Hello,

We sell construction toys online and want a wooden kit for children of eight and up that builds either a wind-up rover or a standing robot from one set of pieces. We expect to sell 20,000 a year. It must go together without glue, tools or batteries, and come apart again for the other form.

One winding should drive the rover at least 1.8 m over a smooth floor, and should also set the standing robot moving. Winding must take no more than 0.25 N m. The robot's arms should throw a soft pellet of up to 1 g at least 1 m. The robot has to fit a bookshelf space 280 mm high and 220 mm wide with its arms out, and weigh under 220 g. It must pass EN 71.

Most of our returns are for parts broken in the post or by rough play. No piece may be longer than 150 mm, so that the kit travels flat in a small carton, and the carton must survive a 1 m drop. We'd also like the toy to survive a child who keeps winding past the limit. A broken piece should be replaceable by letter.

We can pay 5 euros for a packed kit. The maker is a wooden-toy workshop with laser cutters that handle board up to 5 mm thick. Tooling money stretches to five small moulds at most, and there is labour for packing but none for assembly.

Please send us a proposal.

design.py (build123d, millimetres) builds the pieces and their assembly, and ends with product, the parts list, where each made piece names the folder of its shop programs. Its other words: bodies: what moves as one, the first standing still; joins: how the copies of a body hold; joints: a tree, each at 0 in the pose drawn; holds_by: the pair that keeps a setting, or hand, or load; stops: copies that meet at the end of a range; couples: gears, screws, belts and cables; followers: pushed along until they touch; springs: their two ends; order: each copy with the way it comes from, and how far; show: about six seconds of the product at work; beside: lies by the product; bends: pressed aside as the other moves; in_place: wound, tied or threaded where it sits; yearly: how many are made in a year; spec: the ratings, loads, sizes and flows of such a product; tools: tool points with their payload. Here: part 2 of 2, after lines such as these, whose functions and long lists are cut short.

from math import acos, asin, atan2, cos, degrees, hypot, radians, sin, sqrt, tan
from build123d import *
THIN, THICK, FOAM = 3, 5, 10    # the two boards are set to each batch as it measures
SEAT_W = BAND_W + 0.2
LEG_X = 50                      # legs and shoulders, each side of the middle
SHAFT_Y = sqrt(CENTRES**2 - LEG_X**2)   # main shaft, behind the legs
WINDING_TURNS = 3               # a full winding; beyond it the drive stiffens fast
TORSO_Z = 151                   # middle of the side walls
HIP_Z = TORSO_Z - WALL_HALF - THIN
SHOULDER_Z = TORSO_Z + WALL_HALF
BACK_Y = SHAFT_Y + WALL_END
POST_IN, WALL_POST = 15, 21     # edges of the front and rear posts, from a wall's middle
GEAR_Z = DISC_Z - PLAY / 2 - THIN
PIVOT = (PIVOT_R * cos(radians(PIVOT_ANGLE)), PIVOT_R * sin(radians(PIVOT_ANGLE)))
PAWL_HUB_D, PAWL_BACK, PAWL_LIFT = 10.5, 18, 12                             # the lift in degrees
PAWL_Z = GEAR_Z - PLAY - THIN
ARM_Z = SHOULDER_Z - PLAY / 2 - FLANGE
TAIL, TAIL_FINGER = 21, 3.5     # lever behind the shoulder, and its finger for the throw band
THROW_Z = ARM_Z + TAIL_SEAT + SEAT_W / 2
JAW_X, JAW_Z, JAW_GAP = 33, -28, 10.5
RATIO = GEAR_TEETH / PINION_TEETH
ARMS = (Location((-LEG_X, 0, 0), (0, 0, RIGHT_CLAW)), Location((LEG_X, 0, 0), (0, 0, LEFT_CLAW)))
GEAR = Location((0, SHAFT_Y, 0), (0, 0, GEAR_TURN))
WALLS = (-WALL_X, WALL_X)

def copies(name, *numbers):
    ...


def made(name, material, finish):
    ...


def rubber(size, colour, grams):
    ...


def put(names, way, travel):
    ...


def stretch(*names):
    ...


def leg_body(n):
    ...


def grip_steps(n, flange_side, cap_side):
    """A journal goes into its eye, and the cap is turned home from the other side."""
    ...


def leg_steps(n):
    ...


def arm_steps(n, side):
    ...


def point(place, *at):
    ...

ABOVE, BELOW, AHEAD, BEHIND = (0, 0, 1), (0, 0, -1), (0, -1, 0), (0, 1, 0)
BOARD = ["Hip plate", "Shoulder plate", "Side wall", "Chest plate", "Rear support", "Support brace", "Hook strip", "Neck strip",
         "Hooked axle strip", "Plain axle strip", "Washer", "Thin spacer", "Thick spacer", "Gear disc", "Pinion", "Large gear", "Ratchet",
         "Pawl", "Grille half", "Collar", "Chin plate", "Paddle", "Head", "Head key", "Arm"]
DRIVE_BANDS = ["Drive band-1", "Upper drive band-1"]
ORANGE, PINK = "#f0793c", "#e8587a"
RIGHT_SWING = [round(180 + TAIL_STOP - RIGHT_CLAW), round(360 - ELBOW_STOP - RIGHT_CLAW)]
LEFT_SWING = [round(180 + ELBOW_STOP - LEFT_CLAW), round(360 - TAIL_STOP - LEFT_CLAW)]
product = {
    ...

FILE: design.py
    "pieces": {
        **{name: made(name, "MDF", "MDF") for name in BOARD},
        **{name: made(name, "foam", "#2b7fc4 foam") for name in ("Wheel", "Foam ring", "Pellet")},
        **{name: made(name, "PP", "#f0a51e plastic") for name in ("Female plug", "Male plug")},
        **{name: made(name, "PP", "#a02a1c plastic") for name in ("Journal", "Journal cap")},
        # A band is named by its free length laid flat, its width and its thickness; every one is fitted stretched.
        **{name: rubber("140 x 1.6 x 1.1", PINK, 0.47) for name in ("Drive band", "Upper drive band")},
        **{name: rubber("32 x 2.5 x 1.3", ORANGE, 0.2) for name in ("Right throw band", "Left throw band")},
        **{name: rubber("25 x 2.5 x 1.3", ORANGE, 0.15) for name in ("Chest band", "Support band", "Right shoulder band", "Left shoulder band")},
        **{name: rubber("17 x 2.5 x 1.3", ORANGE, 0.1) for name in ("Wall band", "Pawl band")},
        "Retaining ring": {"bought": "silicone O-ring 8 x 1.2", "material": "silicone", "finish": "light grey rubber", "grams": 0.06},
    },
    "bodies": {
        "torso": ["Hip plate-1"],
        "main shaft": ["Hook strip-1", "Neck strip-1", *copies("Journal", 5, 6, 7), *copies("Washer", 5, 6), *copies("Thin spacer", 5, 6),
                       "Gear disc-1", "Ratchet-1", "Retaining ring-3", "Collar-1", "Chin plate-1", "Paddle-1", "Head-1", "Head key-1"],
        "gear": ["Large gear-1", "Female plug-1", "Male plug-1", "Pawl band-1"],
        "pawl": ["Pawl-1"],
        "right leg": leg_body(1),
        "left leg": leg_body(2),
        "right arm": ["Arm-1", "Journal-3", "Journal cap-3", "Washer-3"],
        "left arm": ["Arm-2", "Journal-4", "Journal cap-4", "Washer-4"],
    },
    "joins": [
        ["Male plug-1", "Female plug-1", "snap"],
        ["Head key-1", "Head-1", "snap"],
        *[[f"Wheel-{k}", f"Hooked axle strip-{n}", "press"] for n in (1, 2) for k in (2 * n - 1, 2 * n)],
        # The foam rings lie on the wheels, captive under the ankles
        *[[f"Foam ring-{k}", under, "rests"] for k, under in enumerate(("Wheel-2", "Foam ring-1", "Wheel-4", "Foam ring-3"), 1)],
    ],
    "joints": [
        # The neck has no stops: its range runs from unwound bands to fully wound ones
        {"name": "neck", "type": "hinge", "on": "torso", "moves": "main shaft", "at": [0, SHAFT_Y, TORSO_Z], "axis": ABOVE,
         "range": [-360 * WINDING_TURNS, 0], "holds_by": "hand"},
        # The gear runs on a journal of the main shaft, not in the torso
        {"name": "gear", "type": "hinge", "on": "torso", "moves": "gear", "at": [0, SHAFT_Y, GEAR_Z + THIN / 2], "axis": ABOVE},
        # The pawl's range is its lift over a tooth and a little more; only its band keeps it from going further
        {"name": "pawl", "type": "hinge", "on": "gear", "moves": "pawl", "at": point(GEAR, *PIVOT, PAWL_Z + THIN / 2), "axis": ABOVE,
         "range": [0, PAWL_LIFT]},
        {"name": "right leg", "type": "hinge", "on": "torso", "moves": "right leg", "at": [-LEG_X, 0, HIP_Z + THIN / 2], "axis": ABOVE},
        {"name": "left leg", "type": "hinge", "on": "torso", "moves": "left leg", "at": [LEG_X, 0, HIP_Z + THIN / 2], "axis": ABOVE},
        {"name": "right shoulder", "type": "hinge", "on": "torso", "moves": "right arm", "at": [-LEG_X, 0, SHOULDER_Z + THIN / 2], "axis": ABOVE,
         "range": RIGHT_SWING, "holds_by": "hand"},
        {"name": "left shoulder", "type": "hinge", "on": "torso", "moves": "left arm", "at": [LEG_X, 0, SHOULDER_Z + THIN / 2], "axis": ABOVE,
         "range": LEFT_SWING, "holds_by": "hand"},
    ],
    "stops": [{"joint": joint, "at": end, "between": [f"Arm-{n}", "Chest plate-1"]}
              for n, joint, swing in ((1, "right shoulder", RIGHT_SWING), (2, "left shoulder", LEFT_SWING)) for end in swing],
    # No battery, wire or board: rubber is the only store of energy. The drive runs from the two drive bands through
    # the hooks, main shaft, ratchet, pawl and plug to the gear, and on through the pinions to the legs.
    # The bands are fitted stretched, and drag on the walls' edges, so they wind much harder than they run down: stouter ones
    # would overload the main shaft. Three turns of winding make nine turns of the wheels, which carry the rover 2.1 m before it coasts.
    "couples": [{"follows": leg, "drive": "gear", "ratio": -RATIO, "between": [f"Pinion-{n}", "Large gear-1"]}
                for n, leg in ((1, "right leg"), (2, "left leg"))],
    "followers": [{"joint": "pawl", "between": ["Pawl-1", "Ratchet-1"], "toward": -1}],
    # A throw band is still 40% stretched where the tail points at its post, and near there the arm rests. Drawn in to the chest, the arm
    # is pulled back with 0.11 N m and swings through that place to its stop; the pellet slides out at about 8 m/s, and flies over 1 m.
    "springs": [{"copy": f"{side} throw band-1", "from": ["torso", [x, BACK_Y + THIN + SEAT_W / 2, TORSO_Z + WALL_POST]],
                 "to": [f"{side.lower()} arm", point(place, TAIL_FINGER / 2 - TAIL, 0, THROW_Z)]}
                for side, x, place in zip(("Right", "Left"), WALLS, ARMS)],
    # The drive bands are not pressed aside but wound up on the main shaft, and the pawl band is stretched
    "bends": [["Pawl band-1", "Pawl-1"], ["Right shoulder band-1", "Arm-1"], ["Left shoulder band-1", "Arm-2"],
              *[[name, strip] for name in DRIVE_BANDS for strip in ("Hook strip-1", "Neck strip-1")]],
    # The tool point is the middle of a claw
    "tools": [{"on": f"Arm-{n}", "at": point(place, JAW_X + JAW_GAP / 2, 0, ARM_Z + JAW_Z), "payload_kg": 0.001} for n, place in enumerate(ARMS, 1)],
    "beside": copies("Pellet", 1, 2),
    "order": [
        {"put": ["Hip plate-1"]},
        put(copies("Side wall", 1, 2), ABOVE, 15),
        put("Shoulder plate-1", ABOVE, 15),
        stretch(*copies("Wall band", 1, 2, 3, 4)),
        *[step for n in (1, 2) for step in grip_steps(n, BELOW, ABOVE)],
        *[step for n in (3, 4) for step in grip_steps(n, ABOVE, BELOW)],
        {"group": "paddle", "steps": [{"put": ["Hook strip-1"]}, put("Paddle-1", AHEAD, 10)]},
        {"group": "main shaft", "steps": [{"put": ["Neck strip-1"]},
                                          *[put(name, ABOVE, 30) for name in ("Journal-7", "Washer-6", "Collar-1", "Chin plate-1")],
                                          put("@paddle", ABOVE, 115), put("Head-1", ABOVE, 35), put("Head key-1", BEHIND, 15)]},
        put("@main shaft", ABOVE, 100),
        stretch(*DRIVE_BANDS),
        put("Chest plate-1", AHEAD, 15),
        stretch(*copies("Chest band", 1, 2)),
        *[put(name, BELOW, 35) for name in ("Journal-6", "Thin spacer-6", "Thin spacer-5", "Gear disc-1")],
        {"group": "gear", "steps": [{"put": ["Large gear-1"]}, put("Female plug-1", ABOVE, 10), put("Pawl-1", BELOW, 10),
                                    put("Male plug-1", BELOW, 12), stretch("Pawl band-1")]},
        put("@gear", BELOW, 25),
        put("Journal-5", BELOW, 20),
        put("Ratchet-1", BELOW, 20),
        put("Washer-5", BELOW, 15),
        stretch("Retaining ring-3"),
        *arm_steps(1, "Right"),
        *arm_steps(2, "Left"),
        *leg_steps(1),
        *leg_steps(2),
        {"group": "support", "steps": [{"put": ["Rear support-1"]}, put("Support brace-1", ABOVE, 40)]},
        put("@support", BEHIND, 40),
        {"put": ["Support band-1"], "in_place": "threaded"},
        put(copies("Pellet", 1, 2), (1, 1, 0), 80),
    ],
    "show": [
        {"move": {"neck": -721}, "seconds": 2.2},                                   # wound by the head until the pawl drops in again
        {"move": {"neck": -1, "gear": 720}, "seconds": 2.2, "steady": True},        # let go, the bands spin the legs
        {"move": {"right shoulder": 115, "left shoulder": -95}, "seconds": 1},      # arms drawn in
        {"move": {"right shoulder": RIGHT_SWING[0], "left shoulder": LEFT_SWING[1]}, "seconds": 0.3},      # and flung out
        {"move": {"right shoulder": 0, "left shoulder": 0}, "seconds": 0.4},
    ],
    "spec": {
        "grams": 185,
        "loads": [{"joint": "neck", "newton_metres": 0.25}],    # fully wound
    },
}
